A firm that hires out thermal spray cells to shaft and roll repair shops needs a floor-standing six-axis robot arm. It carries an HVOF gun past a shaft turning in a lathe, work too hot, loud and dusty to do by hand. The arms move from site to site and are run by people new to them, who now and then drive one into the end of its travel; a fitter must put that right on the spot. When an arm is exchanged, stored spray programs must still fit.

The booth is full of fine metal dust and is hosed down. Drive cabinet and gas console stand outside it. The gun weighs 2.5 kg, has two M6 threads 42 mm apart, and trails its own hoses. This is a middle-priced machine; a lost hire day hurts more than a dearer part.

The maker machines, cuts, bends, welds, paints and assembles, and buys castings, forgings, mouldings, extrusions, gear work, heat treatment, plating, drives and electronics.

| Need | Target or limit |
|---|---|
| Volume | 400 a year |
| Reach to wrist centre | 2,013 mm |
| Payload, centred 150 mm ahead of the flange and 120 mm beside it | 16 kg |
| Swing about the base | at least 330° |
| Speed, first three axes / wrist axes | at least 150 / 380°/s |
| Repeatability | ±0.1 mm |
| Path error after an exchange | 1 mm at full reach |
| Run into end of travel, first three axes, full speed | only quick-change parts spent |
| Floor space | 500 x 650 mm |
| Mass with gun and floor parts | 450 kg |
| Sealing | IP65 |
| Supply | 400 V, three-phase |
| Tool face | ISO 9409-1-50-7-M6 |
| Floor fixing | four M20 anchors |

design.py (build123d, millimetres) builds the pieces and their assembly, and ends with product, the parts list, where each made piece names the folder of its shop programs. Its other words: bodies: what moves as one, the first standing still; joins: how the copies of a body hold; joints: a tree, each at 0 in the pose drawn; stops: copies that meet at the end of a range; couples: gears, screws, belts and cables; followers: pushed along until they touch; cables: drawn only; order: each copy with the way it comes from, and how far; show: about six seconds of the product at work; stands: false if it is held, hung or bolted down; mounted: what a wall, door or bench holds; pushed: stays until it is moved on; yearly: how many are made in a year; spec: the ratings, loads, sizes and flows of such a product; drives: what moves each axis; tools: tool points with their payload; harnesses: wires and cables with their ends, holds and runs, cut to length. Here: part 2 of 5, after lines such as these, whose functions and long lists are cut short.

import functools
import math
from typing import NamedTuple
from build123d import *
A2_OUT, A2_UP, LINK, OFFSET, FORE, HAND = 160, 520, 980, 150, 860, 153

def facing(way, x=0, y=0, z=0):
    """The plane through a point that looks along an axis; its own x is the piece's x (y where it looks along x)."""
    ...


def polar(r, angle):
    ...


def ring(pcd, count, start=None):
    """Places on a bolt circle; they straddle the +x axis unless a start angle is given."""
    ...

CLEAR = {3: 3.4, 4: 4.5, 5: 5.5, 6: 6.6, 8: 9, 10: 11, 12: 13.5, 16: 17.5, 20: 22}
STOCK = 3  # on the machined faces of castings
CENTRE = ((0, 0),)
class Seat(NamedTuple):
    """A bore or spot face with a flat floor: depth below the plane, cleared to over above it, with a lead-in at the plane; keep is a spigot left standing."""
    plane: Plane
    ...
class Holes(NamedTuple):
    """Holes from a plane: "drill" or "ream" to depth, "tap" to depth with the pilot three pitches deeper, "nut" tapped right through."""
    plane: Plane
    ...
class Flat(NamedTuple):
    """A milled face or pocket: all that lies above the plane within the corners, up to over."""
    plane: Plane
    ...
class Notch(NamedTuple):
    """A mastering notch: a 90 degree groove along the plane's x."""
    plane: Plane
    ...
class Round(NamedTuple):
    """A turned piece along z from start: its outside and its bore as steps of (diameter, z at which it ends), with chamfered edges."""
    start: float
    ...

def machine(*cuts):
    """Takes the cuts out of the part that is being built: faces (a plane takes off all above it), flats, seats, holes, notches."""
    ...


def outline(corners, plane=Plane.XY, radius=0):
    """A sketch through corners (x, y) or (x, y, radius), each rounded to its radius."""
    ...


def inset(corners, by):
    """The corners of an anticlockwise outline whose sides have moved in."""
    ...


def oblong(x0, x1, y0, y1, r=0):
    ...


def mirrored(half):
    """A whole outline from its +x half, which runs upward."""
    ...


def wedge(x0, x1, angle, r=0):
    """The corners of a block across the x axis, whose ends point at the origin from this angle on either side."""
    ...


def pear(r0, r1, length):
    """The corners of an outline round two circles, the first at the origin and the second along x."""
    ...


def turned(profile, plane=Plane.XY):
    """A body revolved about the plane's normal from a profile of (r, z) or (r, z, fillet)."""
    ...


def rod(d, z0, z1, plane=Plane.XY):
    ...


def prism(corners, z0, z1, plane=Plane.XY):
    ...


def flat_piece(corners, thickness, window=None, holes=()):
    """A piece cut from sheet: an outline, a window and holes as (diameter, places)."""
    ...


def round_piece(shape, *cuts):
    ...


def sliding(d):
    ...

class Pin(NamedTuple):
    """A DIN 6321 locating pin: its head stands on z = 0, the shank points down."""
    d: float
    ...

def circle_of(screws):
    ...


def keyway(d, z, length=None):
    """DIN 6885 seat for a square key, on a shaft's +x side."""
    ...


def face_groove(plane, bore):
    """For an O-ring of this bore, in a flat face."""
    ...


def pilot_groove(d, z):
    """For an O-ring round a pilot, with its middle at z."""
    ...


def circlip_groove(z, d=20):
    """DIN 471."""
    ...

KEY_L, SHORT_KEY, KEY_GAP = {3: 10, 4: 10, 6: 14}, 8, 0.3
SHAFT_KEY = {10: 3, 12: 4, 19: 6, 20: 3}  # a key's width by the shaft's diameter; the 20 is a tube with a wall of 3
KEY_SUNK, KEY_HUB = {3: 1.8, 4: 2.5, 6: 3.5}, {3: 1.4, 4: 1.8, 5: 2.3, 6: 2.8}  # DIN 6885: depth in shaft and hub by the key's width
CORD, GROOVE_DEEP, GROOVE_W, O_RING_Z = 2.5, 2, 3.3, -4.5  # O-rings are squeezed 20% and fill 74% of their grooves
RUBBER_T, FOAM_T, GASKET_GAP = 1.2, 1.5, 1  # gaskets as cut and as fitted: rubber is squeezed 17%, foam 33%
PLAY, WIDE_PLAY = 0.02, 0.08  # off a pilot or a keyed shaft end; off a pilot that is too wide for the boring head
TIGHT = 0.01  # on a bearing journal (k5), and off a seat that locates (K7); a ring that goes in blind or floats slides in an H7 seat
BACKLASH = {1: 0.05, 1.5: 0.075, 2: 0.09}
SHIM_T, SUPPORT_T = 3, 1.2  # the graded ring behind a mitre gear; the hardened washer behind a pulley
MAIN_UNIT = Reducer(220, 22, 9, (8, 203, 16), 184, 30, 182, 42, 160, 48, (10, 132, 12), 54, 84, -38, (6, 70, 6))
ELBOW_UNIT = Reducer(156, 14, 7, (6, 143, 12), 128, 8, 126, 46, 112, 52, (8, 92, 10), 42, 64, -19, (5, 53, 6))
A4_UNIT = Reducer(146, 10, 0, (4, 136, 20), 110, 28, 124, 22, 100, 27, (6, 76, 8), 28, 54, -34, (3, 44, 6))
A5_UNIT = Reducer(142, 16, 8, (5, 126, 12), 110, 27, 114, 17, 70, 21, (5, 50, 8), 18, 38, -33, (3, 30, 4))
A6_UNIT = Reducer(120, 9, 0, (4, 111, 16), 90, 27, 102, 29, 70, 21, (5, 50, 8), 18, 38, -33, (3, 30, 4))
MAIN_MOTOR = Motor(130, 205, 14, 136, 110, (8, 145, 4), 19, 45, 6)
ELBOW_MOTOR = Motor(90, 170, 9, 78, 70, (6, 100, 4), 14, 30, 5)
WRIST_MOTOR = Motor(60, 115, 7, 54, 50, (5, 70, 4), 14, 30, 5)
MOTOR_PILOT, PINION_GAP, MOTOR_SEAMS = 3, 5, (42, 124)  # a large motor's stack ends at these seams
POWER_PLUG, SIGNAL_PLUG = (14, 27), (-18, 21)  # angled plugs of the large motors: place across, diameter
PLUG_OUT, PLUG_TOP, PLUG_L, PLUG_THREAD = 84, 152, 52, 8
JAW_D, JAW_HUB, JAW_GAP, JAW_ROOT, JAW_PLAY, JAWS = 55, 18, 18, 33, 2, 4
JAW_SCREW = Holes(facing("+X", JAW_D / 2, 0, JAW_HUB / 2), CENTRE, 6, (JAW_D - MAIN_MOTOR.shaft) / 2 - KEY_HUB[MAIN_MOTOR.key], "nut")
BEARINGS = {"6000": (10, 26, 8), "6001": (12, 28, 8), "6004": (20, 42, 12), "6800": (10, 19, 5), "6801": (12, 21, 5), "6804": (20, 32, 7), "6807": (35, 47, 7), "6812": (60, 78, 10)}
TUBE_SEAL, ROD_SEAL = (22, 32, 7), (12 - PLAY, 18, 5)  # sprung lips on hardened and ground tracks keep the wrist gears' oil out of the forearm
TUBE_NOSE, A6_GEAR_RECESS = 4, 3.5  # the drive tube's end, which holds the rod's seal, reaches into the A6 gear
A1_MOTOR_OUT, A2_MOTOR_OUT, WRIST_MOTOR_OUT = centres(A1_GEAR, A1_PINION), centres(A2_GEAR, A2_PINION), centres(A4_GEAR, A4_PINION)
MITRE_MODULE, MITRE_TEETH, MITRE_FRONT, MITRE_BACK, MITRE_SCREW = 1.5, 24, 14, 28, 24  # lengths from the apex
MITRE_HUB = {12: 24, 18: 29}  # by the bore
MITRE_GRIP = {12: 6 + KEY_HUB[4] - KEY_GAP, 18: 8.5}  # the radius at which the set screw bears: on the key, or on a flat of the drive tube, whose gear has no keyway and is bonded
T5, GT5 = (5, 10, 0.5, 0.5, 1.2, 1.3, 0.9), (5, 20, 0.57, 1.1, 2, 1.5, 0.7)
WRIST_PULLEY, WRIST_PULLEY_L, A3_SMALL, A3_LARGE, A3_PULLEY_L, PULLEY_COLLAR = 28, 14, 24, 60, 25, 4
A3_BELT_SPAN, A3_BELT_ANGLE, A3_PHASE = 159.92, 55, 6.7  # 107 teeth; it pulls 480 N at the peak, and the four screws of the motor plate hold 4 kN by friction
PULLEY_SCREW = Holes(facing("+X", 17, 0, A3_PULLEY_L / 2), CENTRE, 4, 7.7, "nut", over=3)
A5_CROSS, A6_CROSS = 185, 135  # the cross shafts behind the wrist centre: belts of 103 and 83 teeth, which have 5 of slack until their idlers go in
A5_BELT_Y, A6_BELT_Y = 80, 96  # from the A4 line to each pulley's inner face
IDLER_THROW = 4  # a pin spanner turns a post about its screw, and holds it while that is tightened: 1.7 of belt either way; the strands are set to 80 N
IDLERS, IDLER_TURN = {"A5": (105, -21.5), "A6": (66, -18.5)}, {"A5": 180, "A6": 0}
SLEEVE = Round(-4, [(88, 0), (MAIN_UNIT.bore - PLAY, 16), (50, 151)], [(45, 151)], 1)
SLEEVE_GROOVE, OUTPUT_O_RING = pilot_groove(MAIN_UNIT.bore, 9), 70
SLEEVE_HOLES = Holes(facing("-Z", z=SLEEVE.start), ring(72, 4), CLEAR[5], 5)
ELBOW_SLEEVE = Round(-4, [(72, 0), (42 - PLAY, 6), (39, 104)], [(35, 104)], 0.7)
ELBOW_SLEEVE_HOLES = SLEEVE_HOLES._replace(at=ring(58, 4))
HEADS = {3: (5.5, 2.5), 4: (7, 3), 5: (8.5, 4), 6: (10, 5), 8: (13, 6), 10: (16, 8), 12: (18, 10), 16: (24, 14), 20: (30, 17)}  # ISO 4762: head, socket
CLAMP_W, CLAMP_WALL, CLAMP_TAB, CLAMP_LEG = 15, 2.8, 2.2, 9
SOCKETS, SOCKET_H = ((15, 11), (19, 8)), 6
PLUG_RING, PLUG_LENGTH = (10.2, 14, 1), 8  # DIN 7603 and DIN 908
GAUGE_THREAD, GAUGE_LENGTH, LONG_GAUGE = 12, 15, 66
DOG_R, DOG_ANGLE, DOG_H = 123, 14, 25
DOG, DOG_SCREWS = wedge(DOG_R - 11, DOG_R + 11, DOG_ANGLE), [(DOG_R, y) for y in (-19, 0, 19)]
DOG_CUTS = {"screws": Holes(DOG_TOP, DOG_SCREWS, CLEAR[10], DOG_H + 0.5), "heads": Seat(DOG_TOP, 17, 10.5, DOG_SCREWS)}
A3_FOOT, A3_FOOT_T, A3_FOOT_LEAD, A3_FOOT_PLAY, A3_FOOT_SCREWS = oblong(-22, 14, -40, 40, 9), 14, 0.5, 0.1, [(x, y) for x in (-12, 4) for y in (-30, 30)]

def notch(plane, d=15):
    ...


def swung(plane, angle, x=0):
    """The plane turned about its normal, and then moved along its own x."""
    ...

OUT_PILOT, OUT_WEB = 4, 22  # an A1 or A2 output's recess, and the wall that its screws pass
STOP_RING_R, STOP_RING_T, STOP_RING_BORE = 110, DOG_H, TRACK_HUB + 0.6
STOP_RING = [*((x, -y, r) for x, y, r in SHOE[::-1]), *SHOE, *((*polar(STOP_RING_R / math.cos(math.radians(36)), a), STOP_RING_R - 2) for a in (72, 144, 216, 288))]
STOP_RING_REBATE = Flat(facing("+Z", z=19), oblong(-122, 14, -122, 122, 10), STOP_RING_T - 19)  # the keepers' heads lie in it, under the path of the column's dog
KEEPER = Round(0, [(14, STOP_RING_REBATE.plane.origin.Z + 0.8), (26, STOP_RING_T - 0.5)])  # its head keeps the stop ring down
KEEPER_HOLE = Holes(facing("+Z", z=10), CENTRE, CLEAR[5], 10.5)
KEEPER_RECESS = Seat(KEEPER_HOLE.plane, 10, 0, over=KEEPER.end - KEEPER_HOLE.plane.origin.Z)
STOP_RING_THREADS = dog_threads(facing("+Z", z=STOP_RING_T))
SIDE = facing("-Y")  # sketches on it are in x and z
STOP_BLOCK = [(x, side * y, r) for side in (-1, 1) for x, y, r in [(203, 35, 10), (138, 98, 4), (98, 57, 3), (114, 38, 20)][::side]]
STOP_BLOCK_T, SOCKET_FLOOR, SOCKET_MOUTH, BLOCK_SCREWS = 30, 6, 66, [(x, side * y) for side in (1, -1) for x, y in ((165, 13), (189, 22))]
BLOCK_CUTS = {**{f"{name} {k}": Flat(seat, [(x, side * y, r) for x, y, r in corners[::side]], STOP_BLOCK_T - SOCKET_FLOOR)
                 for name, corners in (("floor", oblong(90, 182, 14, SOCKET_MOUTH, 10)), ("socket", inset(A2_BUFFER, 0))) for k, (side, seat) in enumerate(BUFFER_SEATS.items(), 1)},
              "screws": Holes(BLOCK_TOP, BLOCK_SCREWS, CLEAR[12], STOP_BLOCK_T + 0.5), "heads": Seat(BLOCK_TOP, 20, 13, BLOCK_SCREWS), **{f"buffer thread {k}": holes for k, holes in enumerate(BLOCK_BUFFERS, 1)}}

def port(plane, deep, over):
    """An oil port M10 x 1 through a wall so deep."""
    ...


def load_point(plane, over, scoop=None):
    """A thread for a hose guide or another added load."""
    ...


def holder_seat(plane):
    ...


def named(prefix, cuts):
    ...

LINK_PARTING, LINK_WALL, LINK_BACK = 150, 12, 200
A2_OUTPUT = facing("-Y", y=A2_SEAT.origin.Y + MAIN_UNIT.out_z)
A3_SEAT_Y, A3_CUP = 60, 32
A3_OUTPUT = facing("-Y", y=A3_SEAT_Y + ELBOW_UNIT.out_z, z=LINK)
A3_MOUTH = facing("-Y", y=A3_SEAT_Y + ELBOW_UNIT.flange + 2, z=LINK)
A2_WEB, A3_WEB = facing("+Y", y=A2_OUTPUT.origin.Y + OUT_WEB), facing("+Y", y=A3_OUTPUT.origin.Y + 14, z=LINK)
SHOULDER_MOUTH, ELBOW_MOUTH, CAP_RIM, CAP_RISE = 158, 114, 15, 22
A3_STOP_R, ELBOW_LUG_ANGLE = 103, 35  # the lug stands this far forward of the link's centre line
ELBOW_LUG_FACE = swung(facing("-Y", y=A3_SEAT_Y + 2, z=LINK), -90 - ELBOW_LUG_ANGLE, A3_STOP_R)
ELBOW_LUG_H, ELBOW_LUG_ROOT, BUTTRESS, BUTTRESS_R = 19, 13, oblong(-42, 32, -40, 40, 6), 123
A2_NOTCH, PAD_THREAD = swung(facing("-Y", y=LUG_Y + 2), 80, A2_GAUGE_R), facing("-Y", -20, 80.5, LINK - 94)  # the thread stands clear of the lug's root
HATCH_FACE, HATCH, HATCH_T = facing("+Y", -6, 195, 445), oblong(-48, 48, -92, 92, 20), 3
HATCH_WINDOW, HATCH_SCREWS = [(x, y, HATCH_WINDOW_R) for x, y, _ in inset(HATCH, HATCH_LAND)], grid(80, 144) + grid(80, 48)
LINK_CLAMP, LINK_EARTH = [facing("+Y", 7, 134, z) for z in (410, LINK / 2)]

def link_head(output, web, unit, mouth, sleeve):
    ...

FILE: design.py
LINK_CUTS = {"back": facing("+Y", y=LINK_BACK), "A2 face": Seat(A2_OUTPUT.offset(OUT_PILOT), 212, 0, over=STOCK + 1),
             "A3 face": Seat(A3_MOUTH, 159, 0, over=13), "A3 cup": Seat(A3_MOUTH, ELBOW_UNIT.nose + 4, A3_CUP, lead=1),
             **named("A2", link_head(A2_OUTPUT, A2_WEB, MAIN_UNIT, SHOULDER_MOUTH, SLEEVE_HOLES) | notch(A2_NOTCH)), "A2 notch face": Flat(facing("-Y", y=A2_NOTCH.origin.Y), oblong(-48, 50, 108, 174, 10), STOCK),
             **named("A3", link_head(A3_OUTPUT, A3_WEB, ELBOW_UNIT, ELBOW_MOUTH, ELBOW_SLEEVE_HOLES) | notch(ELBOW_LUG_FACE, 64)), **load_point(PAD_THREAD, 4),
             "O-ring groove": face_groove(A2_OUTPUT, OUTPUT_O_RING), "sleeve lead-in": Seat(A2_WEB, MAIN_UNIT.bore - 1, 2, lead=1.5),
             "earth face": Seat(LINK_EARTH, 24, 0, over=STOCK + 1), "earth thread": Holes(LINK_EARTH, CENTRE, 5, 10, "tap"),
             "hatch face": Flat(HATCH_FACE, inset(HATCH, -4), STOCK + 1), "hatch threads": Holes(HATCH_FACE, HATCH_SCREWS, 4, 10, "tap"),
             "clamp face": Seat(LINK_CLAMP, 24, 0, over=STOCK + 1), "clamp thread": Holes(LINK_CLAMP, CENTRE, 6, 12, "tap")}

# ---------------------------------------------------------------- sizes of the arm (A4 is its x axis, the wrist lies toward -x)
ARM_WALL, NOSE_X, SLANT = 7, -175, 35
NOSE = mirrored([(50, -86, 20), (91, -50, 14), (102, 0, 0), (91, 50, 14), (50, 86, 20)])
WAIST = [(50, -98, 20), (80, -54, 14), (97, 0, 0), (89, 50, 14), (50, 86, 20), (-50, 86, 20), (-91, 50, 14), (-102, 0, 0), (-90, -64, 14), (-50, -95, 20)]
BELLY = [(46, -128, 20), (58, -62, 14), (88, 0, 0), (85, 50, 14), (50, 86, 20), (-50, 86, 20), (-91, 53, 14), (-103, 0, 0), (-90, -106, 14), (-48, -122, 20)]
ARM_ROWS = [(NOSE_X - 7, NOSE), (-118, WAIST), (-70, BELLY)]
RIM_FACE = Plane((-32, -105, 0), (*polar(1, SLANT), 0), (*polar(1, SLANT - 90), 0))  # the cover's joint
RIM = [(262, -164, 22), (267, -100, 22), (270, 0, 0), (264, 55, 22), (225, 88, 22), (55, 90, 22), (8, 68, 22), (-8, 0, 0), (2, -122, 22), (90, -138, 22)]
LIP, LIP_DEEP = RIM[:5] + [(48, 89, 22), (-4, 64, 22), (-22, 0, 0), (-8, -120, 22), RIM[9]], 14
RIM_WIDTH = 17
ARM_REST = facing("-Y", y=-107.5)  # a flat on the lip to lie on in the mill
COVER_SCREWS = [(10, 32), (4, -16), (7.5, -60), (14, -105), (78, -126.5), (138, -136), (198, -143), (252, -140), (259, -50), (256, 40), (190, 77.5), (90, 78)]
# y, radius and height of the round, front end, back end and its height
KEEL_ROWS = [(70, 79, -OFFSET, -168, 190, -160), (4, 79, -OFFSET, -160, 124, -151), (-62, 40, -97, -120, 84, -112)]
A3_SEAT = facing("+Y", 0, A3_SEAT_Y, -OFFSET)
A3_STOP = swung(A3_SEAT, 198.5 + ELBOW_LUG_ANGLE, A3_STOP_R)
A3_POCKET = A3_STOP.offset(-A3_FOOT_T)
# Inside, a pad round the pocket ties it to the reducer's ring and to the keel's wall, and ends clear of the A4 motor
A3_STOP_PAD, A3_STOP_FLOOR = [(-62, -90, 10), (29, -90, 10), (29, 62, 16), (-37, 62, 16), (-37, -30, 30)], 13
A3_GAUGE = -swung(A3_SEAT.offset(-GAUGE_LENGTH), -25, A3_STOP_R)  # reached under the arm cover
A3_PLATE_T = 6
A3_MOTOR_SEAT = facing("-Y", polar(A3_BELT_SPAN, A3_BELT_ANGLE)[0], 13, polar(A3_BELT_SPAN, A3_BELT_ANGLE)[1] - OFFSET)
A3_PLATE_FACE = A3_MOTOR_SEAT.offset(-A3_PLATE_T)
A3_PLATE = [(-82, -72, 8), (46, -72, 8), (46, 68, 8), (-46, 68, 8), (-46, -44, 12), (-82, -50, 8)]
A3_SLOTS, SLOT_TRAVEL, ARM_CLAMP, POST_H = [(-28, -60), (34, -60), (34, 57), (-28, 57)], 4, (-72, -61), 30
A3_PLATE_TOP = facing("+Z", z=A3_PLATE_T)
A3_PLATE_CUTS = {"pilot": Seat(A3_PLATE_TOP, ELBOW_MOTOR.pilot, A3_PLATE_T + 0.5, lead=0.5), "threads": Holes(A3_PLATE_TOP, circle_of(ELBOW_MOTOR.screws) + [ARM_CLAMP], 6, A3_PLATE_T, "nut"),
                 **{f"slot {k}": Flat(Plane((x, y, -0.5), (*polar(1, A3_BELT_ANGLE), 0)), oblong(-3.3 - SLOT_TRAVEL / 2, 3.3 + SLOT_TRAVEL / 2, -3.3, 3.3, 3.2), A3_PLATE_T + 0.5) for k, (x, y) in enumerate(A3_SLOTS, 1)}}
NOSE_FACE = facing("-X", NOSE_X)  # its y points down
NOSE_SCREWS = [(s * y, z) for s in (1, -1) for y, z in ((88, 22), (88, -22), (62, 64), (42, -77))]
NOSE_PINS = [(92, 0), (-92, 0)]
LOAD_PAD, LOAD_PAD_FACE = oblong(-150, -62, -12, 48, 12), Plane((-108, 0, -113), z_dir=(-0.5, 0, -0.86))
LOAD_FACES = [facing("-Z", -135, -32, -94), facing("-Z", -82, -24, -125)]  # threads for added loads
ARM_EARTH = facing("-Y", 10, 40, 10)
ARM_CUTS = {"front": NOSE_FACE, "front threads": Holes(NOSE_FACE, NOSE_SCREWS, 6, 15, "tap"), "front pins": Holes(NOSE_FACE, NOSE_PINS, 6, 9, "ream"),
            "rim": RIM_FACE, "rim threads": Holes(RIM_FACE, COVER_SCREWS, 5, 9.5, "tap"),
            "A3 face": Seat(A3_SEAT, 2 * BUTTRESS_R, 0, over=18), "A3 pilot": Seat(A3_SEAT, ELBOW_UNIT.pilot, 18, lead=1), "A3 threads": Holes(A3_SEAT, circle_of(ELBOW_UNIT.screws), 6, 11, "tap"),
            "stop pocket": Flat(A3_POCKET, inset(A3_FOOT, -A3_FOOT_PLAY), A3_FOOT_T), "stop threads": Holes(A3_POCKET, A3_FOOT_SCREWS, 6, A3_STOP_FLOOR, "nut"),
            "gauge face": Seat(A3_GAUGE, 20, 0, over=STOCK + 1), "gauge thread": Holes(A3_GAUGE, CENTRE, 6, GAUGE_LENGTH, "nut"),
            "earth face": Seat(ARM_EARTH, 24, 0, over=STOCK + 1), "earth thread": Holes(ARM_EARTH, CENTRE, 5, 10, "tap"),
            "plate faces": Seat(A3_PLATE_FACE, 22, 0, A3_SLOTS, over=STOCK + 1), "plate threads": Holes(A3_PLATE_FACE, A3_SLOTS, 6, 14, "tap"),
            **{f"load face {k}": Seat(face, 10, 0, over=16) for k, face in enumerate(LOAD_FACES, 1)}, **{f"load thread {k}": Holes(face, CENTRE, 6, 8, "tap") for k, face in enumerate(LOAD_FACES, 1)}}
COVER_FACE, COVER_WALL, COVER_SEAT = RIM_FACE.offset(GASKET_GAP), 5, 7
COVER_ROWS = [(-60, [(90, -210, 0), (90, 96, 0), (-58, 93, 30), (-108, 63, 30), (-122, 14, 30), (-108, -210, 0)]),
              (70, [(90, -210, 0), (90, 95, 0), (-64, 91, 30), (-158, 42, 30), (-176, -9, 30), (-148, -210, 0)]),
              (215, [(90, -210, 0), (90, 92, 0), (-52, 82, 30), (-148, 30, 30), (-169, -17, 30), (-139, -210, 0)])]
COVER_BACK, COVER_ROUND, COVER_H = Plane((176, -110, 0), z_dir=(1, -0.17, -0.04)), 26, 190
COVER_UNDER = Plane((-28, -106, -123), z_dir=(-0.016, -0.256, -1))
COVER_WEBS = [(-16, 0)] * 3 + [(-16, -16)] + [(0, -16)] * 3 + [(16, -16)] + [(16, 0)] * 2 + [(0, 16)] * 2  # each screw's boss is drawn out this way into the wall
COVER_BOSSES = [oblong(x - 8 + min(u, 0), x + 8 + max(u, 0), y - 8 + min(v, 0), y + 8 + max(v, 0), 7.5) for (x, y), (u, v) in zip(COVER_SCREWS, COVER_WEBS)]
COVER_CUTS = {"joint": facing("-Z"), "heads": Seat(facing("+Z", z=COVER_SEAT), 11, 0, COVER_SCREWS, over=110),
              **{f"slot {k}": Flat(facing("-Y", x, y - 2), oblong(-4.5, 4.5, COVER_SEAT + 3, 56, 4), 11) for k, (x, y) in enumerate(COVER_SCREWS[4:7], 1)},
              "notch": Seat(facing("+Z", y=7.5, z=COVER_SEAT), 11, 0, COVER_SCREWS[-1:], over=50), "screws": Holes(facing("-Z"), [(x, -y) for x, y in COVER_SCREWS], CLEAR[5], COVER_SEAT + 1)}

A4_FLANGE, A4_LENGTH, A4_HEADS = 25, 75, 22
A4_NECK = [(0, 20), (83, 20), (76, 52, 80), (73.5, A4_LENGTH + STOCK), (0, A4_LENGTH + STOCK)]
A4_ROOM = [(0, -30), (68, -30), (70, -STOCK), (69, 46, 3), (52, 47), (52, A4_LENGTH + STOCK), (50, 105), (0, 105)]
WRIST_MOTORS = ring(2 * WRIST_MOTOR_OUT, 3, 90)
MOTOR_PLATE, MOTOR_PLATE_T = mirrored([(16, -76, 20), (73, -54, 7), (75, 0, 20), (73, 48, 8), (52, 58, 12), (31, 78, 6)]), 12  # it laps the gear room by 5 all round
MOTOR_PLATE_SCREWS, MOTOR_PLATE_PINS = ring(120, 3, 30), [(-65, 43), (65, 43)]
# Arm housing and motor plate are each placed on the A4 housing by a round dowel and clocked by a diamond pin, whose flats leave the pitch free
A4_PIN = Pin(6, 0.01, 7, 4, 1, 4, 6)
A4_DOWELS, A4_DIAMONDS = zip(NOSE_PINS, MOTOR_PLATE_PINS)
*A4_PLUGS, A4_VENT = [Plane((*polar(77, a), 37), (0, 0, 1), (*polar(1, a), 0)) for a in (90, 135, 320)]
A4_BACK, A4_FRONT = Plane((0, 0, 0), (-1, 0, 0), (0, 0, -1)), facing("+Z", z=A4_LENGTH)
A4_HOLDER = Plane((76, 0, 107), (0, 0, -1), (1, 0, 0))
A4_CUTS = {**holder_seat(A4_HOLDER), "back": A4_BACK, "screws": Holes(A4_BACK, NOSE_SCREWS, CLEAR[6], A4_HEADS + 1), "pins": Holes(A4_BACK, A4_DOWELS, 6, 8, "ream"),
           "diamond pins": Holes(A4_BACK, A4_DIAMONDS, A4_PIN.shank, A4_PIN.sunk + 1, "ream"), "plate threads": Holes(A4_BACK, MOTOR_PLATE_SCREWS, 5, 10, "tap"),
           "front": A4_FRONT, "pilot": Seat(A4_FRONT, A4_UNIT.pilot, 30, lead=1), "threads": Holes(A4_FRONT, circle_of(A4_UNIT.screws), 4, 12, "tap"),
           "heads": Seat(facing("+Z", z=A4_HEADS), 11, 0, NOSE_SCREWS, over=12), **named("drain", port(A4_PLUGS[0], 9, 5)), **named("fill", port(A4_PLUGS[1], 9, 5)), **named("vent", port(A4_VENT, 9, 5))}
MOTOR_PLATE_TOP = facing("+Z")
ROD_SHIM = 0.5  # it sets the A6 mitre mesh: with the rod pushed home, the bearing's height over the housing is measured, and the shim chosen to leave 0.4
MOTOR_PLATE_CUTS = {"motor pilots": Seat(MOTOR_PLATE_TOP, WRIST_MOTOR.pilot, MOTOR_PLATE_T + 0.5, WRIST_MOTORS), "bearing seat": Seat(MOTOR_PLATE_TOP, 26, 8 + ROD_SHIM, lead=0.5), "relief": Seat(MOTOR_PLATE_TOP.offset(-8 - ROD_SHIM), 20, 1),
                    "motor threads": Holes(MOTOR_PLATE_TOP, [(x + u, y + v) for x, y in WRIST_MOTORS for u, v in circle_of(WRIST_MOTOR.screws)], 5, MOTOR_PLATE_T, "nut"),
                    "screws": Holes(MOTOR_PLATE_TOP, MOTOR_PLATE_SCREWS, CLEAR[5], MOTOR_PLATE_T + 0.5), "pins": Holes(MOTOR_PLATE_TOP, MOTOR_PLATE_PINS, 6, MOTOR_PLATE_T + 0.5, "ream")}

FOREARM_FROM, FOREARM_L, FOREARM_PILOT, WRIST_PILOT, POCKET_Z = 274, 348, 3, 102, 334
FOREARM_ROWS = [(-7, 69, 22), (130, 67, 22), (250, 65, 22), (296, 69, 34), (332, 77, 66), (355, 77.5, 69)]  # z, radius over the corners, their rounding
FOREARM_ROOM = [(0, -40), (25, -38), (25, 18), (55, 18, 4), (52, 250, 100), (48, 280, 40), (48, 385), (0, 388)]
WRIST_SCREWS = [polar(63, 90 * k + a) for k in range(4) for a in (-12, 0, 12)]
POCKETS = [Plane((*polar(56, 90 * k), 0), (*polar(1, 90 * k + 90), 0), (*polar(1, 90 * k), 0)) for k in range(4)]
A4_NOTCH = Plane((*polar(65.5, -45), A4_HOLDER.origin.Z - FOREARM_FROM - NOSE_X), (0, 0, 1), (*polar(1, -45), 0))
FOREARM_FRONT = facing("+Z", z=FOREARM_L)
FOREARM_CUTS = {"back": facing("-Z"), "pilot": Seat(facing("-Z"), A4_UNIT.out, FOREARM_PILOT, lead=0.5), "bore": Seat(facing("-Z", z=FOREARM_PILOT), 56, 16),
                "screws": Holes(facing("-Z", z=FOREARM_PILOT), circle_of(A4_UNIT.out_screws), CLEAR[6], 16), "heads": Seat(facing("-Z", z=15), 90, 5),
                "back groove": face_groove(facing("-Z", z=FOREARM_PILOT), 88), "front groove": face_groove(FOREARM_FRONT, 108),
                "front": FOREARM_FRONT, "wrist pilot": Seat(FOREARM_FRONT, WRIST_PILOT, 5, lead=0.8),
                **{f"pocket {k}": Flat(face, oblong(-23, 23, 272, POCKET_Z, 5), 18) for k, face in enumerate(POCKETS, 1)},
                "wrist screws": Holes(FOREARM_FRONT, WRIST_SCREWS, CLEAR[5], FOREARM_L - POCKET_Z + 1), **notch(A4_NOTCH, 12)}

# ---------------------------------------------------------------- sizes of the wrist (A5 is its y axis, the forearm lies toward +x)
WRIST_L = FORE - FOREARM_FROM - FOREARM_L
WRIST_ROWS = [(62, -82, -54, 20), (90, -84, -44, 24), (100, -85, -14, 24), (108, -86, 15, 25), (121, -86, 30, 38), (147, -86, 45, 54), (178, -84, 59, 63), (208, -78, 69, 69), (232, -72.5, 71.8, 71.8), (250, -72.2, 72, 71.8)]  # x, y from, y to, half height
BLADE, BLADE_IN, BLADE_OUT = pear(72, 60, 162), 68, 89
BLADE_FACE = SIDE.offset(BLADE_OUT)
BELT_ROOM, BELT_FLOOR = pear(58, 42, 170), 78
IDLER_RIB, IDLER_RIB_H = oblong(60, 124, -74, -56, 3), 27  # it takes the idlers' screws; rib and nose clear the tilting housing through the A5 buffer's stroke
A5_SEAT = facing("+Y", y=-48)
BELT_SCREWS = [(x, s * z) for s in (1, -1) for x, z in ((208.5, 26), (176, 51), (131, 55), (86, 58.5), (42, 62), (-17, 62.5), (-60, 25))]
WRIST_BACK, SPIGOT_L = facing("+X", WRIST_L), 4
CARTRIDGE_FACE, CROSS_SHAFTS = SIDE.offset(70), [(A5_CROSS, 0), (A6_CROSS, 0)]
CARTRIDGE = Round(-41, [(40 - 3 * PLAY, 0), (56, 6)], [(24, -39), (28 - TIGHT, 6)])
CARTRIDGE_HOLES = Holes(facing("+Z", z=CARTRIDGE.end), [polar(24, a) for a in (55, 125, 235, 305)], CLEAR[3], 6.5)
CARTRIDGE_GROOVE = Seat(facing("+Z", z=3.8), 29.4, 1.3)  # DIN 472, 28
CARTRIDGE_FLATS = [Flat(facing("+Z", z=-0.5), oblong(x - 7, x + 7, -24, 24, 6), 6.5) for x in (-31, 31)]
TUBE_BEARING, ROD_BEARING = A5_CROSS + MITRE_BACK, 111  # where each begins
ROD_FLOAT = 0.6  # this end of the rod slides in its seat, where a wave washer keeps it against the shim in the motor plate

WRIST_ROOM = [(0, 116), (17, 116, 4), (33, 165, 30), (44, 207, 5), (17, 207), (17, 275), (0, 277)]
WRIST_PLUG, WRIST_LOADS = facing("+Y", 190, 60), [Plane((222, *polar(67, a)), (1, 0, 0), (0, *polar(1, a))) for a in (156, 204)]
LOAD_SCOOP = oblong(-6, 9, -12, 12, 6)
A5_GAUGE, A5_STOP = (27, -61), facing("-X", 97, -14)  # the neck of the tilting housing meets the one buffer from either side
WRIST_CUTS = {"spigot end": WRIST_BACK.offset(SPIGOT_L), "flange": Seat(WRIST_BACK, 152, 0, over=SPIGOT_L, keep=sliding(WRIST_PILOT)),
              "flange threads": Holes(Plane(WRIST_BACK.location * Rot(0, 0, 45)), WRIST_SCREWS, 5, 13, "tap"),
              "tube seat": Seat(WRIST_BACK.offset(SPIGOT_L), 42 - TIGHT, WRIST_L + SPIGOT_L - TUBE_BEARING, lead=1), "gear way": Seat(facing("+X", TUBE_BEARING), 39, 7),
              "circlip groove": Seat(facing("+X", TUBE_BEARING + 13.85), 44.5, 1.85), "rod seat": Seat(facing("+X", ROD_BEARING - ROD_FLOAT), 19, 0, over=8),
              "idler threads": Holes(SIDE.offset(BELT_FLOOR), [(x + polar(IDLER_THROW, IDLER_TURN[axis])[0], z) for axis, (x, z) in IDLERS.items()], 5, 16, "tap"),
              "joint": BLADE_FACE, "belt room": Flat(SIDE.offset(BELT_FLOOR), BELT_ROOM, BLADE_OUT - BELT_FLOOR), "cover threads": Holes(BLADE_FACE, BELT_SCREWS, 4, 10, "tap"),
              **{f"cartridge face {k}": Seat(CARTRIDGE_FACE, 57, 0, [spot], over=19) for k, spot in enumerate(CROSS_SHAFTS, 1)}, "cartridge bores": Seat(CARTRIDGE_FACE, 40, 63, CROSS_SHAFTS, lead=0.5),
              "cartridge threads": Holes(CARTRIDGE_FACE, [(x + u, v) for x, _ in CROSS_SHAFTS for u, v in CARTRIDGE_HOLES.at], 3, 7, "tap"),
              "A5 face": Seat(A5_SEAT, 146, 0, over=6), "A5 pilot": Seat(A5_SEAT, A5_UNIT.pilot, 31, lead=0.8), "A5 threads": Holes(A5_SEAT, circle_of(A5_UNIT.screws), 5, 13.5, "tap"),
              **port(WRIST_PLUG, 26, 7), **named("upper", load_point(WRIST_LOADS[0], 19, LOAD_SCOOP)), **named("lower", load_point(WRIST_LOADS[1], 19, LOAD_SCOOP)),
              "gauge thread": Holes(BLADE_FACE, [A5_GAUGE], 6, 12, "tap"), "gauge way": Holes(BLADE_FACE, [A5_GAUGE], 5, BLADE_OUT + A5_SEAT.origin.Y + 1),
              "buffer face": Seat(A5_STOP, 35, 0, over=9), "buffer thread": Holes(A5_STOP, CENTRE, 4, 9.6, "tap")}
BELT_COVER_FACE, BELT_COVER_H, BELT_COVER_SEAT, ROOF = BLADE_FACE.offset(GASKET_GAP), 35, 7, 0.15
BELT_GASKET_HOLES = [(CLEAR[4], BELT_SCREWS), (CLEAR[6], [A5_GAUGE])]
BELT_COVER_CUTS = {"joint": facing("-Z"), "heads": Seat(facing("+Z", z=BELT_COVER_SEAT), 8.5, 0, BELT_SCREWS, over=24), "screws": Holes(facing("-Z"), BELT_SCREWS, CLEAR[4], BELT_COVER_SEAT + 1),
                   "gauge face": Seat(facing("+Z", z=BELT_COVER_SEAT), 12, 0, [A5_GAUGE], over=24), "gauge way": Holes(facing("-Z"), [(A5_GAUGE[0], -A5_GAUGE[1])], CLEAR[6], BELT_COVER_SEAT + 1)}


def pulley_end(y):
    """The keyed end of a cross shaft, half a millimetre short of its pulley, and its cuts."""
    end = y + WRIST_PULLEY_L - 0.5
    return (10 - PLAY, end), {"keyway": keyway(10, y + 7), "thread": Holes(facing("+Z", z=end), CENTRE, 4, 9, "tap")}


def cross_shaft(y):
    step, cuts = pulley_end(y)
    return Round(MITRE_FRONT, [(12 - PLAY, 30), (12 + TIGHT, 39), (16, 64.5), (12 + TIGHT, y - SUPPORT_T), step], edge=0.3), {"mitre keyway": keyway(12, MITRE_KEY), **cuts}


def idler_post(y):
    """It sets a ball bearing in the plane of the belt whose pulleys begin at y."""
    foot = y + (WRIST_PULLEY_L - 12) / 2 - BELT_FLOOR
    top, pivot = facing("+Z", z=foot + 15), [(IDLER_THROW, 0)]
    return Round(0, [(24, foot), (20 + TIGHT, top.origin.Z)], edge=0.3), {"groove": circlip_groove(foot + 12), "screw": Holes(top, pivot, CLEAR[5], top.origin.Z + 0.5), "head": Seat(top, 9, 2.5, pivot),
                                                                          "spanner holes": Holes(top, [(-3, -5), (-3, 5)], 4, 6)}


IDLER_POSTS = {"A5": idler_post(A5_BELT_Y), "A6": idler_post(A6_BELT_Y)}
# each shaft's origin is the apex of its mitre gear
MITRE_KEY = (MITRE_FRONT + MITRE_BACK) / 2
A5_CROSS_SHAFT, A6_CROSS_SHAFT = cross_shaft(A5_BELT_Y), cross_shaft(A6_BELT_Y)
TILT_BEARING = MITRE_BACK + SHIM_T
TILT_SHAFT = (Round(-TILT_BEARING - 8, [(10 + TIGHT, -TILT_BEARING), (12 - PLAY, 86), (12 + TIGHT, A6_BELT_Y - SUPPORT_T), pulley_end(A6_BELT_Y)[0]], edge=0.3),
              {"mitre keyway": keyway(12, -MITRE_KEY), **pulley_end(A6_BELT_Y)[1]})
TUBE_END, ROD_END = FORE + NOSE_X - A5_CROSS - 15, FORE + NOSE_X - A6_CROSS + 8
TUBE_GROOVE = circlip_groove(TUBE_END - 3)
# the tube is located by its 6004 in the wrist; its 6804 floats 1 either way in the A4 gear
DRIVE_TUBE = (Round(MITRE_FRONT, [(18 - PLAY, MITRE_BACK), (20 + TIGHT, MITRE_BACK + 12), (24, TUBE_END - 37), (TUBE_SEAL[0], TUBE_END - 23), (20 + TIGHT, TUBE_END - 16), (20 - PLAY, TUBE_END + TUBE_NOSE)],
                    [(14, TUBE_END + TUBE_NOSE - ROD_SEAL[2]), (ROD_SEAL[1], TUBE_END + TUBE_NOSE)], 0.3),
              {"mitre flat": Flat(facing("+X", MITRE_GRIP[18], 0, MITRE_SCREW), oblong(-7, 7, -2.5, 2.5, 2), 1), "keyway": keyway(20, TUBE_END - 9.5), "groove": TUBE_GROOVE})
DRIVE_ROD = (Round(ROD_BEARING - A6_CROSS, [(10 + TIGHT, ROD_BEARING - A6_CROSS + 5), (ROD_SEAL[0], ROD_END - 21 + A6_GEAR_RECESS), (10 + TIGHT, ROD_END)], edge=0.3),
             {"mitre keyway": keyway(12, MITRE_KEY), "keyway": keyway(10, ROD_END - 12.7, SHORT_KEY), "groove": circlip_groove(MITRE_BACK, 12)})

FLANGE_T = 12
A6_SEAT = facing("-Z", z=FLANGE_T + A6_UNIT.out_z - HAND)
STUB_FACE, STUB_BEARING = A6_UNIT.hub_z - A6_SEAT.origin.Z, 38
STUB_SEAT = facing("-Z", z=-STUB_BEARING - 14)
A6_ROOM = [(0, 20), (18, 20), (18, 55), (24, 55), (24, 81, 2), (42, 81, 6), (42, 150), (0, 152)]  # a wall of 5.5 parts it from the A5 side
STUB_SHAFT = (Round(MITRE_FRONT, [(12 - PLAY, MITRE_BACK), (20 + TIGHT, STUB_BEARING + 12), (23, STUB_FACE - 6), (44, STUB_FACE + 2)], edge=0.3),
              {"mitre keyway": keyway(12, MITRE_KEY), "recess": Seat(facing("+Z", z=STUB_FACE + 2), A6_UNIT.hub, 2), "screws": Holes(facing("+Z", z=STUB_FACE), circle_of(A6_UNIT.hub_screws), CLEAR[3], 6.5)})
TILT_SIDE, TILT_BACK = facing("-Y", y=-29.5), facing("+Y", y=62)
TILT_OUTPUT, TILT_WEB = facing("-Y", y=A5_SEAT.origin.Y + A5_UNIT.out_z), facing("+Y", y=-21.5)
TILT_DRUM = [(0, -36), (68, -36), (68, 66, 23), (0, 66)]
TILT_ROWS = [(-128, 59.5, 59.5, 59.5, 58), (-116, 60.5, 60.5, 60.5, 58), (-98, 61.8, 63, 62, 54), (-72, 62.8, 63.5, 62.5, 38), (-36, 65, 46, 62.5, 26), (0, 66.5, 28, 62.5, 22)]  # z, half width, toward -y, toward +y, rounding there
CAP_BORE = 72
TILT_CAP = Round(TILT_BEARING, [(36, 52), (CAP_BORE - PLAY, 62), (92, 67)], edge=0.8)
TILT_CAP_CUTS = {"bearing seat": Seat(facing("-Z", z=TILT_BEARING), 26, 8, lead=0.5), "relief": Seat(facing("-Z", z=TILT_BEARING + 8), 20, 2), "screws": Holes(facing("-Z", z=62), ring(82, 6), CLEAR[4], 5.5),
                 "O-ring groove": pilot_groove(CAP_BORE, 56.5)}
TILT_PLUG = facing("+Z", 0, 14, 65)
A5_NOTCH = swung(TILT_SIDE, math.degrees(math.atan2(*A5_GAUGE[::-1])), math.hypot(*A5_GAUGE))
A5_GAUGE_WAY = Holes(facing("+Z", z=A5_UNIT.flange), [(A5_GAUGE[0], -A5_GAUGE[1])], CLEAR[5], A5_UNIT.flange + 1)
A6_GAUGE = Holes(facing("-Y", 0, -50.5, A6_UNIT.out_z + 2), CENTRE, 6, GAUGE_LENGTH, "nut")  # in the A6 reducer's case
TILT_CUTS = {"A6 face": A6_SEAT, "A6 pilot": Seat(A6_SEAT, A6_UNIT.pilot, 29, lead=0.8), "A6 threads": Holes(A6_SEAT, circle_of(A6_UNIT.screws), 4, 9, "tap"),
             "stub face": Seat(STUB_SEAT, 46, 0, over=STOCK + 1), "stub seat": Seat(STUB_SEAT, 42, 26, lead=1), "side": Seat(TILT_SIDE, 149, 0, over=36),
             "A5 pilot": Seat(TILT_OUTPUT.offset(2.5), A5_UNIT.out, 2.5, lead=0.5), "shaft way": Holes(TILT_OUTPUT, CENTRE, 18, 13), "A5 screws": Holes(TILT_OUTPUT, circle_of(A5_UNIT.out_screws), CLEAR[5], 12),
             "cap face": Seat(TILT_BACK, 96, 0, over=5), "cap bore": Seat(TILT_BACK, CAP_BORE, 14, lead=0.8), "cap threads": Holes(TILT_BACK, TILT_CAP_CUTS["screws"].at, 4, 8.5, "tap"),
             "web": Seat(TILT_WEB, 61, 0, over=6), **port(TILT_PLUG, 10, 4), "notch": Notch(A5_NOTCH), "neck slot": Flat(SIDE.offset(49), oblong(23, 46, -88, -79, 4), 12)}
TOOL_FLANGE = Round(-1.5, [(A6_UNIT.bore + 6.6 - PLAY, 0), (A6_UNIT.out - 1, 4), (63 - PLAY, FLANGE_T)])  # ISO 9409-1-50-7-M6
TOOL_FACE = facing("+Z", z=FLANGE_T)
TOOL_PIN, *TOOL_SCREWS = ring(50, 8, 0)
FLANGE_CUTS = {"notch": Notch(Plane((0, (1 - A6_UNIT.out) / 2, 2), (0, 0, 1), (0, -1, 0))), "recess": Seat(TOOL_FACE, 31.5, 6, lead=0.5), "threads": Holes(TOOL_FACE, TOOL_SCREWS, 6, FLANGE_T, "nut"), "pin": Holes(TOOL_FACE, [TOOL_PIN], 6, 8, "ream"),
               "screws": Holes(TOOL_FACE, circle_of(A6_UNIT.out_screws), CLEAR[5], FLANGE_T + 0.5), "heads": Seat(TOOL_FACE, 9, 5.5, circle_of(A6_UNIT.out_screws))}

GUN_TURN, GUN_Y, GUN_Z, BRACKET_T, POST_T = 30, 135, 44, 15, 26  # the gun lies above the flange's face, so far beside it that it swings outside the belt cover
BRACKET = [(-46, -42, 4), (64, -42, 4), (64, GUN_Y + 23, 4), (-72, GUN_Y + 23, 4), (-72, 84, 4), (-46, 50, 12)]
GUN_SCREWS, HOSE_PORTS = [(-36, GUN_Y), (6, GUN_Y)], [(30, 72), (53, 72)]
BRACKET_CUTS = {"screws": Holes(Plane.XY, TOOL_SCREWS + GUN_SCREWS, CLEAR[6], BRACKET_T + 0.5), "pin": Holes(Plane.XY, [TOOL_PIN], 6, BRACKET_T + 0.5, "ream"), "ports": Holes(Plane.XY, HOSE_PORTS, 10, BRACKET_T, "nut", fine=1),
                "heads": Seat(facing("-Z", z=-BRACKET_T), 11, 7, TOOL_SCREWS + [(GUN_SCREWS[1][0], -GUN_Y)]), "O-ring recesses": Seat(Plane.XY, 16, GROOVE_DEEP, HOSE_PORTS)}
INLET_Z = 36  # the gun's air and powder inlets, which stand on the ports
GUN_POST = oblong(-48, 18, GUN_Y - 12, GUN_Y + 12, 3)
GUN_POST_HOLES = Holes(facing("+Z", z=POST_T), GUN_SCREWS, CLEAR[6], POST_T + 0.5)
GUN_BODY = [(-68, POST_T, 2), (128, POST_T, 2), (114, 80, 4), (-20, 80, 8), (-68, 64, 2)]
GUN_GRIP, GRIP_L = Plane((98, GUN_Y, POST_T + 6), (0, 1, 0), (0.45, 0, -0.9)), 82


# ---------------------------------------------------------------- bought units
def make_reducer_case(unit, *cuts):
    thread, face = unit.screws[0], facing("+Z", z=unit.flange)
    with BuildPart() as case:
        revolve(Round(-unit.depth, [(sliding(unit.pilot), 0), (unit.od, unit.flange), (unit.nose, unit.nose_z)], [(unit.hub + 0.6, 2), (unit.out + 0.6, unit.nose_z)], 1).section(), Axis.Z)
        machine(Seat(face, CLEAR[thread], unit.flange, circle_of(unit.screws)), pilot_groove(unit.pilot, O_RING_Z), *cuts)
        if unit.sunk:
            machine(Seat(face, HEADS[thread][0] + 0.6, unit.sunk, circle_of(unit.screws)))
    return case.part


def output_threads(unit):
    return Holes(facing("+Z", z=unit.out_z), circle_of(unit.out_screws), unit.out_screws[0], 2.5 * unit.out_screws[0], "tap")


def hub_threads(unit):
    return Holes(facing("-Z", z=unit.hub_z), circle_of(unit.hub_screws), unit.hub_screws[0], 2.6 * unit.hub_screws[0], "tap")


def make_reducer_output(unit):
    return round_piece(Round(2.3, [(sliding(unit.out), unit.out_z)], [(unit.bore + 6.6, unit.out_z)]), output_threads(unit))


def make_reducer_input(unit, *cuts):
    return round_piece(Round(unit.hub_z, [(unit.hub - PLAY, 1.7), (unit.bore + 6, unit.out_z - 2)], [(unit.bore, unit.out_z - 2)]), hub_threads(unit), *cuts)


def motor_rooms(motor):
    """Diameter, start and end of the rooms for rotor, brake and resolver."""
    return [(round(motor.square * d), round(motor.length * a), round(motor.length * b)) for d, a, b in ((0.5, 0.12, 0.56), (0.72, 0.62, 0.78), (0.46, 0.84, 0.95))]


def motor_sockets(motor):
    """The mouths of a small motor's power and resolver sockets: on a wrist motor's tail, on the elbow motor's side."""
    if motor is WRIST_MOTOR:
        return [facing("+Z", 0, y, motor.length + SOCKET_H) for y in (-10, 11)]
    return [facing("-X", -motor.square / 2 - SOCKET_H + 0.5, 8, z) for z in (55, 82)]


def make_motor_stator(motor):
    half, neck = motor.square / 2, round(0.83 * motor.length)
    corner = (motor.screws[1] / 2 - HEADS[motor.screws[0]][0] / 2 - 0.8) * math.sqrt(2) - half
    section = mirrored([(corner, -half), (half, -corner), (half, corner), (corner, half)])
    with BuildPart() as stator:
        extrude(outline(oblong(-half, half, -half, half, motor.square / 10)), amount=motor.flange)
        add(prism(inset(section, 0.5), motor.flange, neck))
        add(turned([(0, neck), (motor.cap / 2, neck), (motor.cap / 2, motor.length, 4), (0, motor.length)]))
        add(turned([(0, -MOTOR_PILOT), (sliding(motor.pilot) / 2, -MOTOR_PILOT, 0.8), (sliding(motor.pilot) / 2, 0), (0, 0)]))
        if motor is MAIN_MOTOR:
            add([rod(2 * motor.square, z - 1.2, z) - prism(inset(section, 1.3), z - 1.2, z) for z in (*MOTOR_SEAMS, neck)], mode=Mode.SUBTRACT)
            for x, d in (POWER_PLUG, SIGNAL_PLUG):
                add(rod(d - 3, half - 12, PLUG_OUT, facing("-Y", x, 0, PLUG_TOP + 15)))
                add(turned([(0, -PLUG_THREAD), (d / 2 - 2, -PLUG_THREAD), (d / 2 - 2, 0), (d / 2, 0), (d / 2, 31, 4), (0, 31)], facing("+Z", x, -PLUG_OUT, PLUG_TOP)))
        else:
            add([prism(oblong(-w / 2, w / 2, -h / 2, h / 2), -SOCKET_H - 1, 0, face) for face, (w, h) in zip(motor_sockets(motor), SOCKETS)])
        machine(Seat(facing("+Z", z=motor.flange), CLEAR[motor.screws[0]], motor.flange, circle_of(motor.screws)))
        add([rod(motor.shaft + 0.2, -MOTOR_PILOT, motor_rooms(motor)[2][2]), *(rod(*room) for room in motor_rooms(motor))], mode=Mode.SUBTRACT)
    return stator.part


def make_motor_rotor(motor):
    (d, z0, z1), _, (_, _, tail) = motor_rooms(motor)
    with BuildPart() as rotor:
        revolve(Round(-motor.shaft_l, [(motor.shaft - PLAY, z0 + 0.3), (d - 1, z1 - 0.3), (motor.shaft - PLAY, tail - 1)]).section(), Axis.Z)
        with BuildSketch(facing("+X", 0, 0, -(motor.shaft_l + PINION_GAP) / 2)):
            SlotOverall(motor.shaft_l - PINION_GAP - 2, motor.key - PLAY, rotation=90)
        extrude(amount=motor.shaft / 2 + KEY_HUB[motor.key] - KEY_GAP)
    return rotor.part


def make_motor_ring(motor, room):
    """The brake (room 1) or the resolver (room 2) round a motor's shaft."""
    d, z0, z1 = motor_rooms(motor)[room]
    return round_piece(Round(z0, [(d, (z0 + 2 * z1) / 3), (d - 6, z1)], [(motor.shaft + 0.4, z1)]))


def make_motor_plug(d):
    return round_piece(Round(0, [(d, 14), (d - 3, 18), (d - 1, 40), (d - 5, PLUG_L)], edge=1), Seat(facing("-Z"), d - 4, PLUG_THREAD + 2))


def half_tooth(module, teeth, r):
    """Half the angle of a 20 degree involute tooth at radius r, less backlash."""
    base = module * teeth / 2 * math.cos(math.radians(20))
    involute = lambda a: math.tan(a) - a
    return math.degrees((math.pi / 2 - BACKLASH[module] / module) / teeth + involute(math.radians(20)) - involute(math.acos(min(base / r, 1))))


def mitre_thread(bore):
    return Holes(facing("+X", MITRE_HUB[bore] / 2, 0, MITRE_SCREW), CENTRE, 4, (MITRE_HUB[bore] - bore) / 2 - KEY_HUB.get(SHAFT_KEY.get(bore), 0), "nut")


def make_mitre_gear(bore):
    """Its apex is the origin; the teeth stand a quarter pitch from the set screw, so that two like gears mesh."""
    m, cone, hub, w = MITRE_MODULE, MITRE_MODULE * MITRE_TEETH / math.sqrt(2), MITRE_HUB[bore] / 2, SHAFT_KEY.get(bore)
    flank = [((cone + h) / (cone - h), math.sqrt(2) * half_tooth(m, MITRE_TEETH * math.sqrt(2), cone + h) - 0.05) for h in (-1.25 * m, 0, m)]
    rim = [polar(slope, (k + 0.25) * 360 / MITRE_TEETH + side * a) for k in range(MITRE_TEETH) for side in (-1, 1) for slope, a in flank[::-side]]
    pitch = m * MITRE_TEETH / 2
    with BuildPart() as gear:
        loft([outline([(x * z, y * z) for x, y in rim], Plane.XY.offset(z)) for z in (11, 21)], ruled=True)
        add(turned([(0, MITRE_FRONT), (12, MITRE_FRONT), (14.5, MITRE_FRONT - 2.5), (pitch + 2, pitch - 2), (pitch - 2, pitch + 2), (0, pitch + 2)]), mode=Mode.INTERSECT)
        add(rod(2 * hub, pitch + 2, MITRE_BACK - 0.5))
        add(rod(bore + 5, pitch + 2, MITRE_BACK))
        add([rod(bore, 0, MITRE_BACK), rod(4, 0, hub + 1, facing("+X", z=MITRE_SCREW))], mode=Mode.SUBTRACT)
        if w:
            add(prism(oblong(0, bore / 2 + KEY_HUB[w], -w / 2, w / 2), 0, MITRE_BACK), mode=Mode.SUBTRACT)
    return gear.part


def pitch_radius(belt, teeth):
    return belt[0] * teeth / (2 * math.pi)


def make_pulley(belt, teeth, length, bore, key=0, cuts=(), phase=0, collar=0):
    _, _, line, _, depth, root, crest = belt
    r = pitch_radius(belt, teeth) - line
    groove = [(r, -root - 0.4), (r - depth - 0.3, -crest - 0.1), (r - depth - 0.3, crest + 0.1), (r, root + 0.4)]
    with BuildPart() as pulley:
        extrude(outline([polar(q, phase + 360 * k / teeth + math.degrees(u / q)) for k in range(teeth) for q, u in groove]), amount=length)
        add([rod(2 * r + 4, -collar, 1.5), rod(2 * r + 4, length - 1.5, length)])
        add(turned([(0, -collar), *Round(-collar, [], bore, 0.3).line(True), (0, length)]), mode=Mode.SUBTRACT)
        if key:
            add(prism(oblong(0, bore[0][0] / 2 + KEY_HUB[key], -key / 2, key / 2), 0, length), mode=Mode.SUBTRACT)
        machine(*cuts)
    return pulley.part


def make_wrist_pulley():
    return make_pulley(T5, WRIST_PULLEY, WRIST_PULLEY_L, [(10, WRIST_PULLEY_L)], SHAFT_KEY[10])


def make_a5_driven_pulley():
    """Its collar centres it on the reducer's hub, and with it the tilt shaft's outer bearing."""
    face, spots = facing("+Z", z=WRIST_PULLEY_L), circle_of(A5_UNIT.hub_screws)
    return make_pulley(T5, WRIST_PULLEY, WRIST_PULLEY_L, [(A5_UNIT.hub, 1), (18, WRIST_PULLEY_L - 5), (21 - TIGHT, WRIST_PULLEY_L)], cuts=(Seat(face, 6, 3.2, spots), Holes(face, spots, CLEAR[3], WRIST_PULLEY_L)), collar=PULLEY_COLLAR)


def make_a3_motor_pulley():
    return make_pulley(GT5, A3_SMALL, A3_PULLEY_L, [(ELBOW_MOTOR.shaft, A3_PULLEY_L)], ELBOW_MOTOR.key, (PULLEY_SCREW,))


def make_a3_driven_pulley():
    """A groove lies where the belt leaves it."""
    phase = A3_BELT_ANGLE + 90 - math.degrees(belt_lean(GT5, A3_LARGE, A3_SMALL, A3_BELT_SPAN))
    holes = Holes(facing("+Z", z=10), circle_of(ELBOW_UNIT.hub_screws), CLEAR[5], 9)
    return make_pulley(GT5, A3_LARGE, A3_PULLEY_L, [(ELBOW_UNIT.hub, 2), (ELBOW_UNIT.bore, 10), (76, A3_PULLEY_L)], cuts=(holes,), phase=phase)


def belt_lean(belt, first, second, span):
    return math.asin((pitch_radius(belt, first) - pitch_radius(belt, second)) / span)


def make_belt(belt, wheels):
    """A toothed belt that runs clockwise round wheels of (x, y, pitch radius); a tooth lies where it leaves the first."""
    pitch, width, line, back, depth, root, crest = belt
    spans = list(zip(wheels, wheels[1:] + wheels[:1]))
    normals = [math.atan2(q[1] - p[1], q[0] - p[0]) + math.acos((p[2] - q[2]) / math.dist(p[:2], q[:2])) for p, q in spans]
    wraps = [(a - b) % math.tau for a, b in zip(normals, normals[1:] + normals[:1])]
    rim = lambda wheel, angle, h: Vector(*wheel[:2]) + Vector(*polar(wheel[2] + h, math.degrees(angle)))
    legs = [(p, q, a, (rim(q, a, 0) - rim(p, a, 0)).length, wrap) for (p, q), a, wrap in zip(spans, normals, wraps)]
    length = sum(run + q[2] * wrap for _, q, _, run, wrap in legs)

    def spot(s, h):
        s %= length
        for p, q, a, run, wrap in legs:
            if s <= run + q[2] * wrap:
                return tuple(rim(p, a, h) + (rim(q, a, h) - rim(p, a, h)) * (s / run) if s < run else rim(q, a - (s - run) / q[2], h))[:2]
            s -= run + q[2] * wrap

    with BuildPart() as loop:
        with BuildSketch():
            with BuildLine():
                for p, q, a, _, wrap in legs:
                    Line(rim(p, a, back), rim(q, a, back))
                    ThreePointArc(*(rim(q, a - wrap * part, back) for part in (0, 0.5, 1)))
            make_face()
        extrude(amount=width / 2, both=True)
        behind = math.ceil(wheels[0][2] * wraps[-1] / pitch) + 2
        teeth = [spot((k - behind) * pitch + u, -line - h) for k in range(round(length / pitch)) for u, h in ((-root, 0), (-crest, depth), (crest, depth), (root, 0))]
        add(prism(teeth[::-1], -width, width), mode=Mode.SUBTRACT)
    return loop.part


def make_a3_belt():
    return make_belt(GT5, [(0, 0, pitch_radius(GT5, A3_LARGE)), (A3_BELT_SPAN, 0, pitch_radius(GT5, A3_SMALL))])


def make_wrist_belt(span, idler):
    """Its return strand runs with its teeth over the idler."""
    (_, _, line, _, depth, *_), r = T5, pitch_radius(T5, WRIST_PULLEY)
    return make_belt(T5, [(0, 0, r), (span, 0, r), (*idler, BEARINGS["6004"][1] / 2 + line + depth)])


def jaws(count, start, inner, z0, z1):
    """The jaws of a coupling hub, or the arms of its spider."""
    with BuildPart() as star:
        with BuildSketch(Plane.XY.offset(z0)):
            with PolarLocations(0, count, start):
                add(outline(wedge(inner / 3, JAW_D / 2 + 1, 45 / JAWS)))
            Circle(JAW_D / 2, mode=Mode.INTERSECT)
            Circle(inner / 2, mode=Mode.SUBTRACT)
        extrude(amount=z1 - z0)
    return star.part


def make_coupling_hub():
    """Its jaws stand a quarter pitch from the keyway, so that two like hubs mate."""
    bore, w = MAIN_MOTOR.shaft, MAIN_MOTOR.key
    with BuildPart() as hub:
        add([rod(JAW_D, 0, JAW_HUB), jaws(JAWS, 90 / JAWS, JAW_ROOT, JAW_HUB, JAW_HUB + JAW_GAP - JAW_PLAY)])
        add([rod(bore, 0, JAW_HUB), prism(oblong(0, bore / 2 + KEY_HUB[w], -w / 2, w / 2), 0, JAW_HUB)], mode=Mode.SUBTRACT)
        machine(JAW_SCREW)
    return hub.part


def make_coupling_spider():
    with BuildPart() as spider:
        add([make_ring(JAW_ROOT - 6, JAW_ROOT - 1, JAW_GAP), jaws(2 * JAWS, 0, JAW_ROOT - 3, JAW_PLAY, JAW_GAP - JAW_PLAY)])
    return spider.part


def make_bearing_ring(size, outer):
    bore, od, width = BEARINGS[size]
    race = bore + 0.32 * (od - bore)
    track = lambda gap: [(race + 6 * gap, 0.3 * width - gap), (race + 2 + 6 * gap, 0.7 * width + gap), (race + 6 * gap, width)]
    return round_piece(Round(0, [(od, width)], track(0.1), 0.3) if outer else Round(0, track(0), [(bore, width)], 0.3))


def make_screw(d, length, head=True):
    """ISO 4762, or without its head an ISO 4026 set screw."""
    across, socket = HEADS[d] if head else (d, d / 2)
    with BuildPart() as screw:
        revolve(Round(-length, [(d, 0), (across, d)] if head else [(d, 0)], edge=d / 10).section(), Axis.Z)
        with BuildSketch(Plane.XY.offset(d * head)):
            RegularPolygon(socket / 2, 6, major_radius=False)
        extrude(amount=-0.5 * d, mode=Mode.SUBTRACT)
    return screw.part


def make_ring(bore, od, thickness, gap=0):
    """A washer, or with a gap a circlip."""
    with BuildPart() as piece:
        with BuildSketch():
            Circle(od / 2)
            Circle(bore / 2, mode=Mode.SUBTRACT)
            if gap:
                Rectangle(od, gap, align=(Align.MAX, Align.CENTER), mode=Mode.SUBTRACT)
        extrude(amount=thickness)
    return piece.part


def make_o_ring(bore):
    with BuildPart() as seal:
        Torus((bore + CORD) / 2, CORD / 2)
    return seal.part


def make_dowel(d, length):
    return round_piece(Round(min(length, 0), [(d, max(length, 0))]))


def make_locating_pin(size, flats=False):
    """DIN 6321 form B, or with four flats form C, whose lands look along y."""
    r, shank, sunk = (size.d - size.play) / 2, size.shank + TIGHT, size.sunk
    with BuildPart() as pin:
        revolve(outline([(0, 0), (r, 0), (r, size.height - size.taper), (r - size.taper * math.tan(math.radians(15)), size.height), (0, size.height)], Plane.XZ), Axis.Z)
        if flats:
            extrude(outline(mirrored([(size.land / 2, -r), (0.8 * r, 0), (size.land / 2, r)])), amount=size.height, mode=Mode.INTERSECT)
        revolve(outline([(0, -sunk), (shank / 2 - 0.5, -sunk), (shank / 2, 0.5 - sunk), (shank / 2, 0), (0, 0)], Plane.XZ), Axis.Z)
    return pin.part


def make_key(width, length=None):
    with BuildPart() as key:
        with BuildSketch():
            SlotOverall(length or KEY_L[width], width)
        extrude(amount=width)
    return key.part


def make_shaft_seal():
    with BuildPart() as seal:
        revolve(outline([(26, 0), (36, 0), (36, 8), (34, 8), (34, 2), (28.5, 2), (28, 6.5), (25, 6.5), (25, 5)], Plane.XZ), Axis.Z)
    return seal.part


def make_lip_ring(bore, od, width):
    """A rotary shaft seal with a garter spring round its lip; its open side looks up, toward the oil."""
    r, rim, wall = bore / 2, od / 2, (od - bore) / 9
    with BuildPart() as seal:
        revolve(outline([(r + 0.4, 0), (rim, 0), (rim, width), (rim - wall, width), (rim - wall, 1.2), (r + 1.3 * wall, 1.2), (r + wall, width - 0.6), (r, width - 0.6), (r, width - 1.8)], Plane.XZ), Axis.Z)
        with Locations((0, 0, width - 1.8)):
            Torus(r + 1.5 * wall, 0.7 * wall)
    return seal.part


def make_edge_bush(d):
    """It lines the mouth of a bore of this diameter with a rounded lip."""
    r = d / 2
    with BuildPart() as bush:
        revolve(outline([(r - 1, -10), (r - 0.5, -10), (r + 0.02, -9), (r + 0.02, 0), (r + 2, 0), (r + 2, 3, 0.5), (r - 1.5, 3, 2.5)], Plane.XZ), Axis.Z)
    return bush.part


def make_fitting(thread, length, across, height, dome=0, bore=0):
    """A hexagon on a threaded stub, with a domed nut above it: glands, gauge cartridges, standoffs."""
    with BuildPart() as fitting:
        with BuildSketch():
            RegularPolygon(across / 2, 6, major_radius=False)
        extrude(amount=height)
        add(rod(thread, -length, 0))
        if dome:
            add(turned([(0, height), (across / 2 - 1, height), (across / 2 - 1, height + dome, across / 5), (0, height + dome)]))
        if bore:
            add(rod(bore, -length if dome else 1, height + dome), mode=Mode.SUBTRACT)
    return fitting.part


def make_gauge_cartridge(thread, length):
    """A capped hexagon on a thread and a plain barrel, with the sprung pin at rest."""
    with BuildPart() as cartridge:
        add(make_fitting(6, thread, 10, 4, dome=7))
        add(turned([(0, -length), (1, 1.7 - length), (1, 2.5 - length), (2.4, 2.5 - length), (2.4, 0), (0, 0)]))
    return cartridge.part


def make_oil_plug():
    with BuildPart() as plug:
        revolve(Round(-PLUG_LENGTH, [(10, 0), (14, 3)]).section(), Axis.Z)
        with BuildSketch(Plane.XY.offset(3)):
            RegularPolygon(2.5, 6, major_radius=False)
        extrude(amount=-5, mode=Mode.SUBTRACT)
    return plug.part


def make_clamp(d):
    """A P-clip on its screw hole; the bundle runs along y, beside it toward -x."""
    r = d / 2 + CLAMP_WALL
    with BuildPart() as clamp:
        with BuildSketch(Plane.XZ):
            with Locations((-d / 2 - CLAMP_LEG, 0)):
                Rectangle(d / 2 + CLAMP_LEG + 7, CLAMP_TAB, align=Align.MIN)
            with Locations((-d / 2 - CLAMP_LEG, r)):
                Circle(r - 0.1)
                Circle(d / 2, mode=Mode.SUBTRACT)
        extrude(amount=CLAMP_W / 2, both=True)
        Hole(3.2)
    return clamp.part

# ---------------------------------------------------------------- gears and sleeves
def make_gear(gear):
    m, z = gear.module, gear.teeth
    root, top = m * (z / 2 - 1.25), m * (z / 2 + 1.1)
    foot = max(m * z / 2 * math.cos(math.radians(20)), root + 0.3 * m)
    flank = [(r, 180 / z - half_tooth(m, z, r)) for r in (foot, (foot + top) / 2, top)]
    with BuildPart() as wheel:
        revolve(gear.blank.section(), Axis.Z)
        machine(*gear.cuts)
        if gear.key:
            add(prism(oblong(0, min(gear.blank.inside)[0] / 2 + KEY_HUB[gear.key], -gear.key / 2, gear.key / 2), 0, gear.blank.end), mode=Mode.SUBTRACT)
        with BuildSketch(mode=Mode.PRIVATE) as gap:
            with BuildLine():
                left, right = ([polar(r, side * a) for r, a in flank] for side in (1, -1))
                floor = flank[0][1] - math.degrees(0.15 * m / root)
                ThreePointArc(*left)
                ThreePointArc(*right)
                Line(left[2], right[2])
                Polyline(left[0], polar(root, floor), polar(root, -floor), right[0])
            make_face()
        with Locations((0, 0, gear.z0)), PolarLocations(0, z, 180 / z):
            add(Solid.extrude(gap.face(), (0, 0, gear.z1 - gear.z0)), mode=Mode.SUBTRACT)
    return wheel.part


def make_sleeve():
    return round_piece(SLEEVE, SLEEVE_GROOVE, SLEEVE_HOLES)


def make_elbow_sleeve():
    return round_piece(ELBOW_SLEEVE, ELBOW_SLEEVE_HOLES)


# ---------------------------------------------------------------- end stops and mastering
def make_stop_dog():
    with BuildPart() as dog:
        extrude(outline(DOG), amount=DOG_H)
        machine(*DOG_CUTS.values())
    return dog.part


def make_stop_ring():
    """The trailing stop of A1: the column's dog meets the dog on its shoe, and drags the shoe against a buffer."""
    with BuildPart() as trailing:
        add(flat_piece(STOP_RING, STOP_RING_T, holes=[(STOP_RING_BORE, CENTRE)]))
        machine(STOP_RING_THREADS, STOP_RING_REBATE)
    return trailing.part


def make_ring_keeper():
    return round_piece(KEEPER, KEEPER_RECESS, KEEPER_HOLE)


def make_stop_block():
    with BuildPart() as block:
        extrude(outline(STOP_BLOCK), amount=STOP_BLOCK_T)
        machine(*BLOCK_CUTS.values())
    return block.part
